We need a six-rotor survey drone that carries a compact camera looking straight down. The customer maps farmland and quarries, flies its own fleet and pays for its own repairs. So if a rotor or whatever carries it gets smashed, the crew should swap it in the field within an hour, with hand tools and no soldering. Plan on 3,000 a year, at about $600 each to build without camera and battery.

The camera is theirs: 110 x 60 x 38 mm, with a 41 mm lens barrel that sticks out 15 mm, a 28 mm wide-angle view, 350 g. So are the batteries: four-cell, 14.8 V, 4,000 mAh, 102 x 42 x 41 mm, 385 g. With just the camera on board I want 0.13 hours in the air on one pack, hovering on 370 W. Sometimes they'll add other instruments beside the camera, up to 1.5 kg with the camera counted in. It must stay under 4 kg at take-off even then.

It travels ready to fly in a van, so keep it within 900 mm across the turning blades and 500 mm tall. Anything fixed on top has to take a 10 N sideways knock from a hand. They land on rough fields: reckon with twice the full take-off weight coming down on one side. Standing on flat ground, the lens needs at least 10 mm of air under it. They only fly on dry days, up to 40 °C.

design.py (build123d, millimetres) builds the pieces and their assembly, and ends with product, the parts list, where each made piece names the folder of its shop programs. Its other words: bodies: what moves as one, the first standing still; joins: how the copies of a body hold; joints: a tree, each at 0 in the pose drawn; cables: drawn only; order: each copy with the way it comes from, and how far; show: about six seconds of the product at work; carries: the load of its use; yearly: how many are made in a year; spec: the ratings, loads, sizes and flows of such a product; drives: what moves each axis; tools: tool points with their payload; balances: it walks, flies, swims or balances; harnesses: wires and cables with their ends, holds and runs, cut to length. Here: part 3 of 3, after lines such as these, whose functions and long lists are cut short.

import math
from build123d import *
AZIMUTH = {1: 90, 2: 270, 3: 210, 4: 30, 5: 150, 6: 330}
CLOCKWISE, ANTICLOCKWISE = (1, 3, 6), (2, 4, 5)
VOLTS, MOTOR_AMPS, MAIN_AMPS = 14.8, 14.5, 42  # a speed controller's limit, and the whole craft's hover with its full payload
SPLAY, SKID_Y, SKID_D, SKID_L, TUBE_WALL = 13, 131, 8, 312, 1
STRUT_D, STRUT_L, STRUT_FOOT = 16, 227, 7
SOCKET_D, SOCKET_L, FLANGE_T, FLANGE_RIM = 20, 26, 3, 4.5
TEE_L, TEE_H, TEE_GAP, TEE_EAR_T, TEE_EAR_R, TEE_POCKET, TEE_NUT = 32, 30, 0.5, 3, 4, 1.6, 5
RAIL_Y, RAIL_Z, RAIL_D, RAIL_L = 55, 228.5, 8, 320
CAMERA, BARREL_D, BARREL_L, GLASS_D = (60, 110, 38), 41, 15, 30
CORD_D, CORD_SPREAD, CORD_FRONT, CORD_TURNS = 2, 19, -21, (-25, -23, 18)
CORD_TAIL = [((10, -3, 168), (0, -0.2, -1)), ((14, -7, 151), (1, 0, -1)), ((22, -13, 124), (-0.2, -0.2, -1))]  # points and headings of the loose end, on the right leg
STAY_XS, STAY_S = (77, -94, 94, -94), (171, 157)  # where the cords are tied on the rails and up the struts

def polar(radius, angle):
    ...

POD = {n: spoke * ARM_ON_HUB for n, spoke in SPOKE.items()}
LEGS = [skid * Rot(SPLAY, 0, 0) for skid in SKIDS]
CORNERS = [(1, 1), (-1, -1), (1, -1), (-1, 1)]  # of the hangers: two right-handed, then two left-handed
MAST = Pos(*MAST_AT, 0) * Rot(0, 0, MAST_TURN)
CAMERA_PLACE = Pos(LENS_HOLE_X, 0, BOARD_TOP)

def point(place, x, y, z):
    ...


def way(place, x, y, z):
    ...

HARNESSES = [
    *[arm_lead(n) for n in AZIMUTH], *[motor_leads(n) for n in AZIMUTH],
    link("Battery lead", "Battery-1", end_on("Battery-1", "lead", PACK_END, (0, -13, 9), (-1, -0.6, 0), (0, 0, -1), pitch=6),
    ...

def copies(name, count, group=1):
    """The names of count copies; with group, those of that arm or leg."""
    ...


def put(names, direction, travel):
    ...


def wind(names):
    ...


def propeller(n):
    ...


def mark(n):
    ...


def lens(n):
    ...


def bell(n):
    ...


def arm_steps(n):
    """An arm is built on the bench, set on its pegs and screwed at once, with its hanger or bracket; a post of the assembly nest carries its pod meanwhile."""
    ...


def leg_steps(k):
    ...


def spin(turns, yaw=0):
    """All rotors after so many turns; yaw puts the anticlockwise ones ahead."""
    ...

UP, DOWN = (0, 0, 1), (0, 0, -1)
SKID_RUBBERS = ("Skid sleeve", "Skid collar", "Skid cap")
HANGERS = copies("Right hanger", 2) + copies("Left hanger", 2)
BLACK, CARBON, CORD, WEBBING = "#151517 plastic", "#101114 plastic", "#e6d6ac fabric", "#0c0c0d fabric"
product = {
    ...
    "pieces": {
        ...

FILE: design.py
        "Propeller washer": {"bought": "ISO7089 M5"},
        "Propeller nut": {"bought": "ISO7040 M5", "finish": "blackened steel"},
    },
    "bodies": {"airframe": ["Lower plate-1"], **{f"rotor {n}": [*bell(n), propeller(n), f"Propeller washer-{n}", f"Propeller nut-{n}"] for n in AZIMUTH}},
    "joins": [
        *[[f"Arm rod-{n}", f"Arm-{n}", "glue"] for n in AZIMUTH],  # toughened epoxy on abraded faces; it fills the groove on both sides of the rod
        *[[insert, f"Arm-{n}", "press"] for n in AZIMUTH for insert in copies("Root insert", 4, n)],  # knurled and set with heat
        *[[limiter, hanger, "press"] for k, hanger in enumerate(HANGERS, 1) for limiter in copies("Flange limiter", 2, k)],
        *[[limiter, f"Leg bracket-{k}", "press"] for k in (1, 2) for limiter in copies("Flange limiter", 4, k + 2)],
        *[[f"Lead keeper-{n}", f"Arm-{n}", "glue"] for n in AZIMUTH],
        *[[mark(n), f"Arm-{n}", "glue"] for n in AZIMUTH],  # self-adhesive
        *[[part, f"Pod cover-{n}", "glue"] for n in AZIMUTH for part in (lens(n), f"Gap pad-{n}")],  # the pad sticks by its own tack
        *[[f"Leg bracket-{k}", f"Strut-{k}", "clamp"] for k in (1, 2)],
        *[[half, f"{tube}-{k}", "clamp"] for k in (1, 2) for half in copies("Tee half", 2, k) for tube in ("Strut", "Skid")],  # four screws draw each pair of halves onto both tubes
        *[[copy, f"Skid-{k}", "press"] for k in (1, 2) for name in SKID_RUBBERS for copy in copies(name, 2, k)],
        *[[grommet, hanger, "snap"] for grommet, hanger in zip(copies("Grommet", 4), HANGERS)],
        *[[f"{name}-{k + 1}", "Rail-1" if v > 0 else "Rail-2", how] for k, (u, v) in enumerate(CORNERS) for name, how in (("Grommet", "press"), ("Rail lashing", "tie"))],
        *[[clip, f"Rail-{k}", "clamp"] for k in (1, 2) for clip in copies("Tray clip", 2, k)],
        # Straps close by hook and loop, ties by their ratchet, and rubber bands are stretched on
        *[[strap, held, "tie"] for strap in copies("Battery strap", 2) for held in ("Battery-1", "Battery tray-1")],
        *[[strap, "Camera board-1", "tie"] for strap in copies("Camera strap", 2)],
        *[[f"Board lashing-{k}", held, "tie"] for k in (1, 2) for held in (f"Skid-{k}", "Camera board-1")],
        *[[f"Rubber band-{k}", "Camera board-1", "tie"] for k in (1, 2)],
        *[[f"Strut lashing-{k}", f"Strut-{k}", "tie"] for k in (1, 2)],
        *[[cord, f"Skid sleeve-{sleeve}", "tie"] for cord, sleeve in zip(copies("Skid lashing", 6), (2, 2, 1, 3, 3, 4))],
        *[[tie, held, "tie"] for tie in copies("Plug tie", 2) for held in ("Battery tray-1", "Supply plug-1")],
        *[["Outlet tie-1", held, "tie"] for held in ("Top plate-1", "Accessory outlet-1")],
        *[["Shutter tie-1", held, "tie"] for held in ("Strut-1", "Shutter interface-1")],
        *[[ball, plate, "snap"] for ball in copies("Damper ball", 4) for plate in copies("Damper plate", 2)],
        *[[chock, "Camera board-1", "glue"] for chock in copies("Camera chock", 2)],
        # Self-adhesive and double-sided tapes, and hook and loop under the cell alarm
        ["Foam tape-1", "Top plate-1", "glue"], ["Foam tape-1", "Damper plate-1", "glue"], ["Foam tape-2", "Damper plate-2", "glue"], ["Foam tape-2", "Autopilot case-1", "glue"],
        *[[unit, "Top plate-1", "glue"] for unit in ("Receiver-1", "Telemetry radio-1", "Safety switch-1", "Accessory outlet-1", "Servo regulator-1")],
        *[[part, "Battery tray-1", "glue"] for part in ("Battery pad-1", "Supply plug-1")], *[[f"Skid wrap-{k}", f"Skid-{k}", "glue"] for k in (1, 2)],
        ["Power module-1", "Lower plate-1", "glue"], ["Puck base-1", "Mast seat-1", "glue"], ["Cell alarm-1", "Battery strap-1", "glue"],
    ],
    # Each axis points so that a positive turn is the rotor's working sense.
    "joints": [{"name": f"rotor {n}", "type": "hinge", "on": "airframe", "moves": f"rotor {n}", "at": point(POD[n], 0, 0, 0), "axis": way(POD[n], 0, 0, -1 if n in CLOCKWISE else 1)} for n in AZIMUTH],
    # 850 rpm/V is 0.0112 N m/A: 10 A without end, 14.5 A at full thrust; 14,280 rpm unloaded at 16.8 V.
    "drives": [{"joint": f"rotor {n}", "by": [f"Stator core-{n}", f"Magnet set-{n}"], "rated": 0.11, "peak": 0.16, "speed": 14280 * 6} for n in AZIMUTH],
    # The payload counts the camera: with all of it the craft weighs 3.45 kg, and the rear rotors hover at 0.107 N m.
    "tools": [{"on": "Camera-1", "at": point(CAMERA_PLACE, 0, 0, -BARREL_L), "payload_kg": 1.5}],
    "balances": True,
    # Cord stays from each strut to its rail, the cords that lead from the tees up to the struts' lashings, and the right lashing's loose end.
    "cables": [
        *[{"d": 1.5, "finish": WEBBING, "through": [["airframe", tuple(top), tuple((low - top).normalized())], ["airframe", tuple(low), tuple((low - top).normalized())]]}
          for x, (u, v) in zip(STAY_XS, CORNERS)
          for top, low in [(Vector(x, v * RAIL_Y, RAIL_Z - RAIL_D / 2 - CORD_D), Vector(point(LEGS[v < 0], u * v * (STRUT_D / 2 + CORD_D), 0, STAY_S[v < 0])))]],
        *[{"d": 1.5, "finish": CORD, "through": [["airframe", point(LEGS[k], *polar(SOCKET_D / 2 + 1, low), TEE_H), way(LEGS[k], 0, 0, 1)],
                                                ["airframe", point(LEGS[k], *polar(STRUT_D / 2 + 1.8, high), STAY_S[k] - CORD_D), way(LEGS[k], 0, 0, 1)]]}
          for k, low, high in ((1, -10, -50), (1, 200, 160), (0, -30, -30))],
        {"d": 1.5, "finish": CORD, "through": [["airframe", point(LEGS[0], *at), way(LEGS[0], *along)] for at, along in CORD_TAIL]},
    ],
    "harnesses": HARNESSES,
    "order": [
        {"put": ["Lower plate-1"]}, put("Power module-1", UP, 20),
        *[step for n in AZIMUTH for step in arm_steps(n)],
        {"group": "deck", "steps": [{"put": ["Top plate-1"]}, put("Mast foot-1", UP, 20), put(copies("Foot screw", 2), DOWN, 15)]},
        put("@deck", UP, 30), put(copies("Top screw", 24), UP, 15),
        *leg_steps(1), *leg_steps(2),
        *[put(f"Grommet-{k + 1}", (u, 0, 0), 15) for k, (u, v) in enumerate(CORNERS)],
        # The clips are screwed loosely to the tray on the bench, and drawn tight from below once the rails are through.
        {"group": "tray", "steps": [{"put": ["Battery tray-1"]}, put("Battery pad-1", DOWN, 10), put(copies("Tray clip", 4), UP, 15), put(copies("Tray nut", 4), UP, 10),
                                    put(copies("Tray screw", 4), DOWN, 20)]},
        put("@tray", DOWN, 40), put(copies("Rail", 2), (1, 0, 0), RAIL_L),
        # The battery's plug comes with the battery, and is plugged in last of all; here the pair goes on together
        put(["Supply plug-1", "Battery plug-1"], DOWN, 20), wind(copies("Plug tie", 2)),
        {"group": "mount", "steps": [{"put": ["Damper plate-1"]}, put(copies("Damper ball", 4), UP, 15), put("Damper plate-2", UP, 15), put("Foam tape-1", DOWN, 10), put("Foam tape-2", UP, 10),
                                     put(["Autopilot case-1", "Autopilot board-1"], UP, 20)]},
        put("@mount", UP, 30), put(["Receiver-1", "Safety switch-1"], UP, 30), put(["Telemetry radio-1", "Telemetry aerial-1"], UP, 30),
        put(["Accessory outlet-1", "Accessory plug-1"], UP, 30), wind(["Outlet tie-1"]), put("Servo regulator-1", UP, 30),
        put("Mast-1", UP, 20), put("Mast seat-1", UP, 20), put(copies("Set screw", 2), way(MAST, 1, 0, 0), 10), put(["Puck base-1", "Puck board-1", "Puck dome-1"], UP, 20),
        put("Shutter interface-1", (-1, 0, 0), 20), wind(["Shutter tie-1"]), wind(copies("Strut lashing", 2) + copies("Rail lashing", 4)),
        {"group": "payload", "steps": [{"put": ["Camera board-1"]}, wind(copies("Rubber band", 2)), put(copies("Camera chock", 2), UP, 20), put(["Camera-1", "Camera glass-1"], UP, 50),
                                       wind(copies("Camera strap", 2))]},
        wind(copies("Skid wrap", 2)), *[wind([cord]) for cord in copies("Skid lashing", 6)],
        {"put": ["@payload"], "path": [[0, 0, 2], [SKID_L / 2 + 20, 0, 0]]}, wind(copies("Board lashing", 2)),
        *[put(part, way(POD[n], 0, 0, 1), 25) for n in AZIMUTH for part in (propeller(n), f"Propeller washer-{n}", f"Propeller nut-{n}")],
        put("Battery-1", DOWN, 50), wind(copies("Battery strap", 2)), put("Cell alarm-1", DOWN, 40),
    ],
    "show": [{"light": True, "seconds": 0.5}, {"move": spin(1), "seconds": 1}, {"move": spin(7), "seconds": 2, "steady": True}, {"move": spin(11, 2), "seconds": 1.5, "steady": True},
             {"move": spin(12, 2), "seconds": 1}],
    "carries": [{"on": ["Camera board-1"], "newtons": 15}],
    # The mass, ready to fly with battery and camera, is an estimate.
    "spec": {"grams": 2300, "volts": VOLTS, "watts": 370, "run_hours": 0.13,
             "loads": [{"on": f"Motor base-{n}", "newtons": 9.3, "way": way(POD[n], 0, 0, 1), "at": point(POD[n], 0, 0, 0)} for n in (1, 3)]},
}
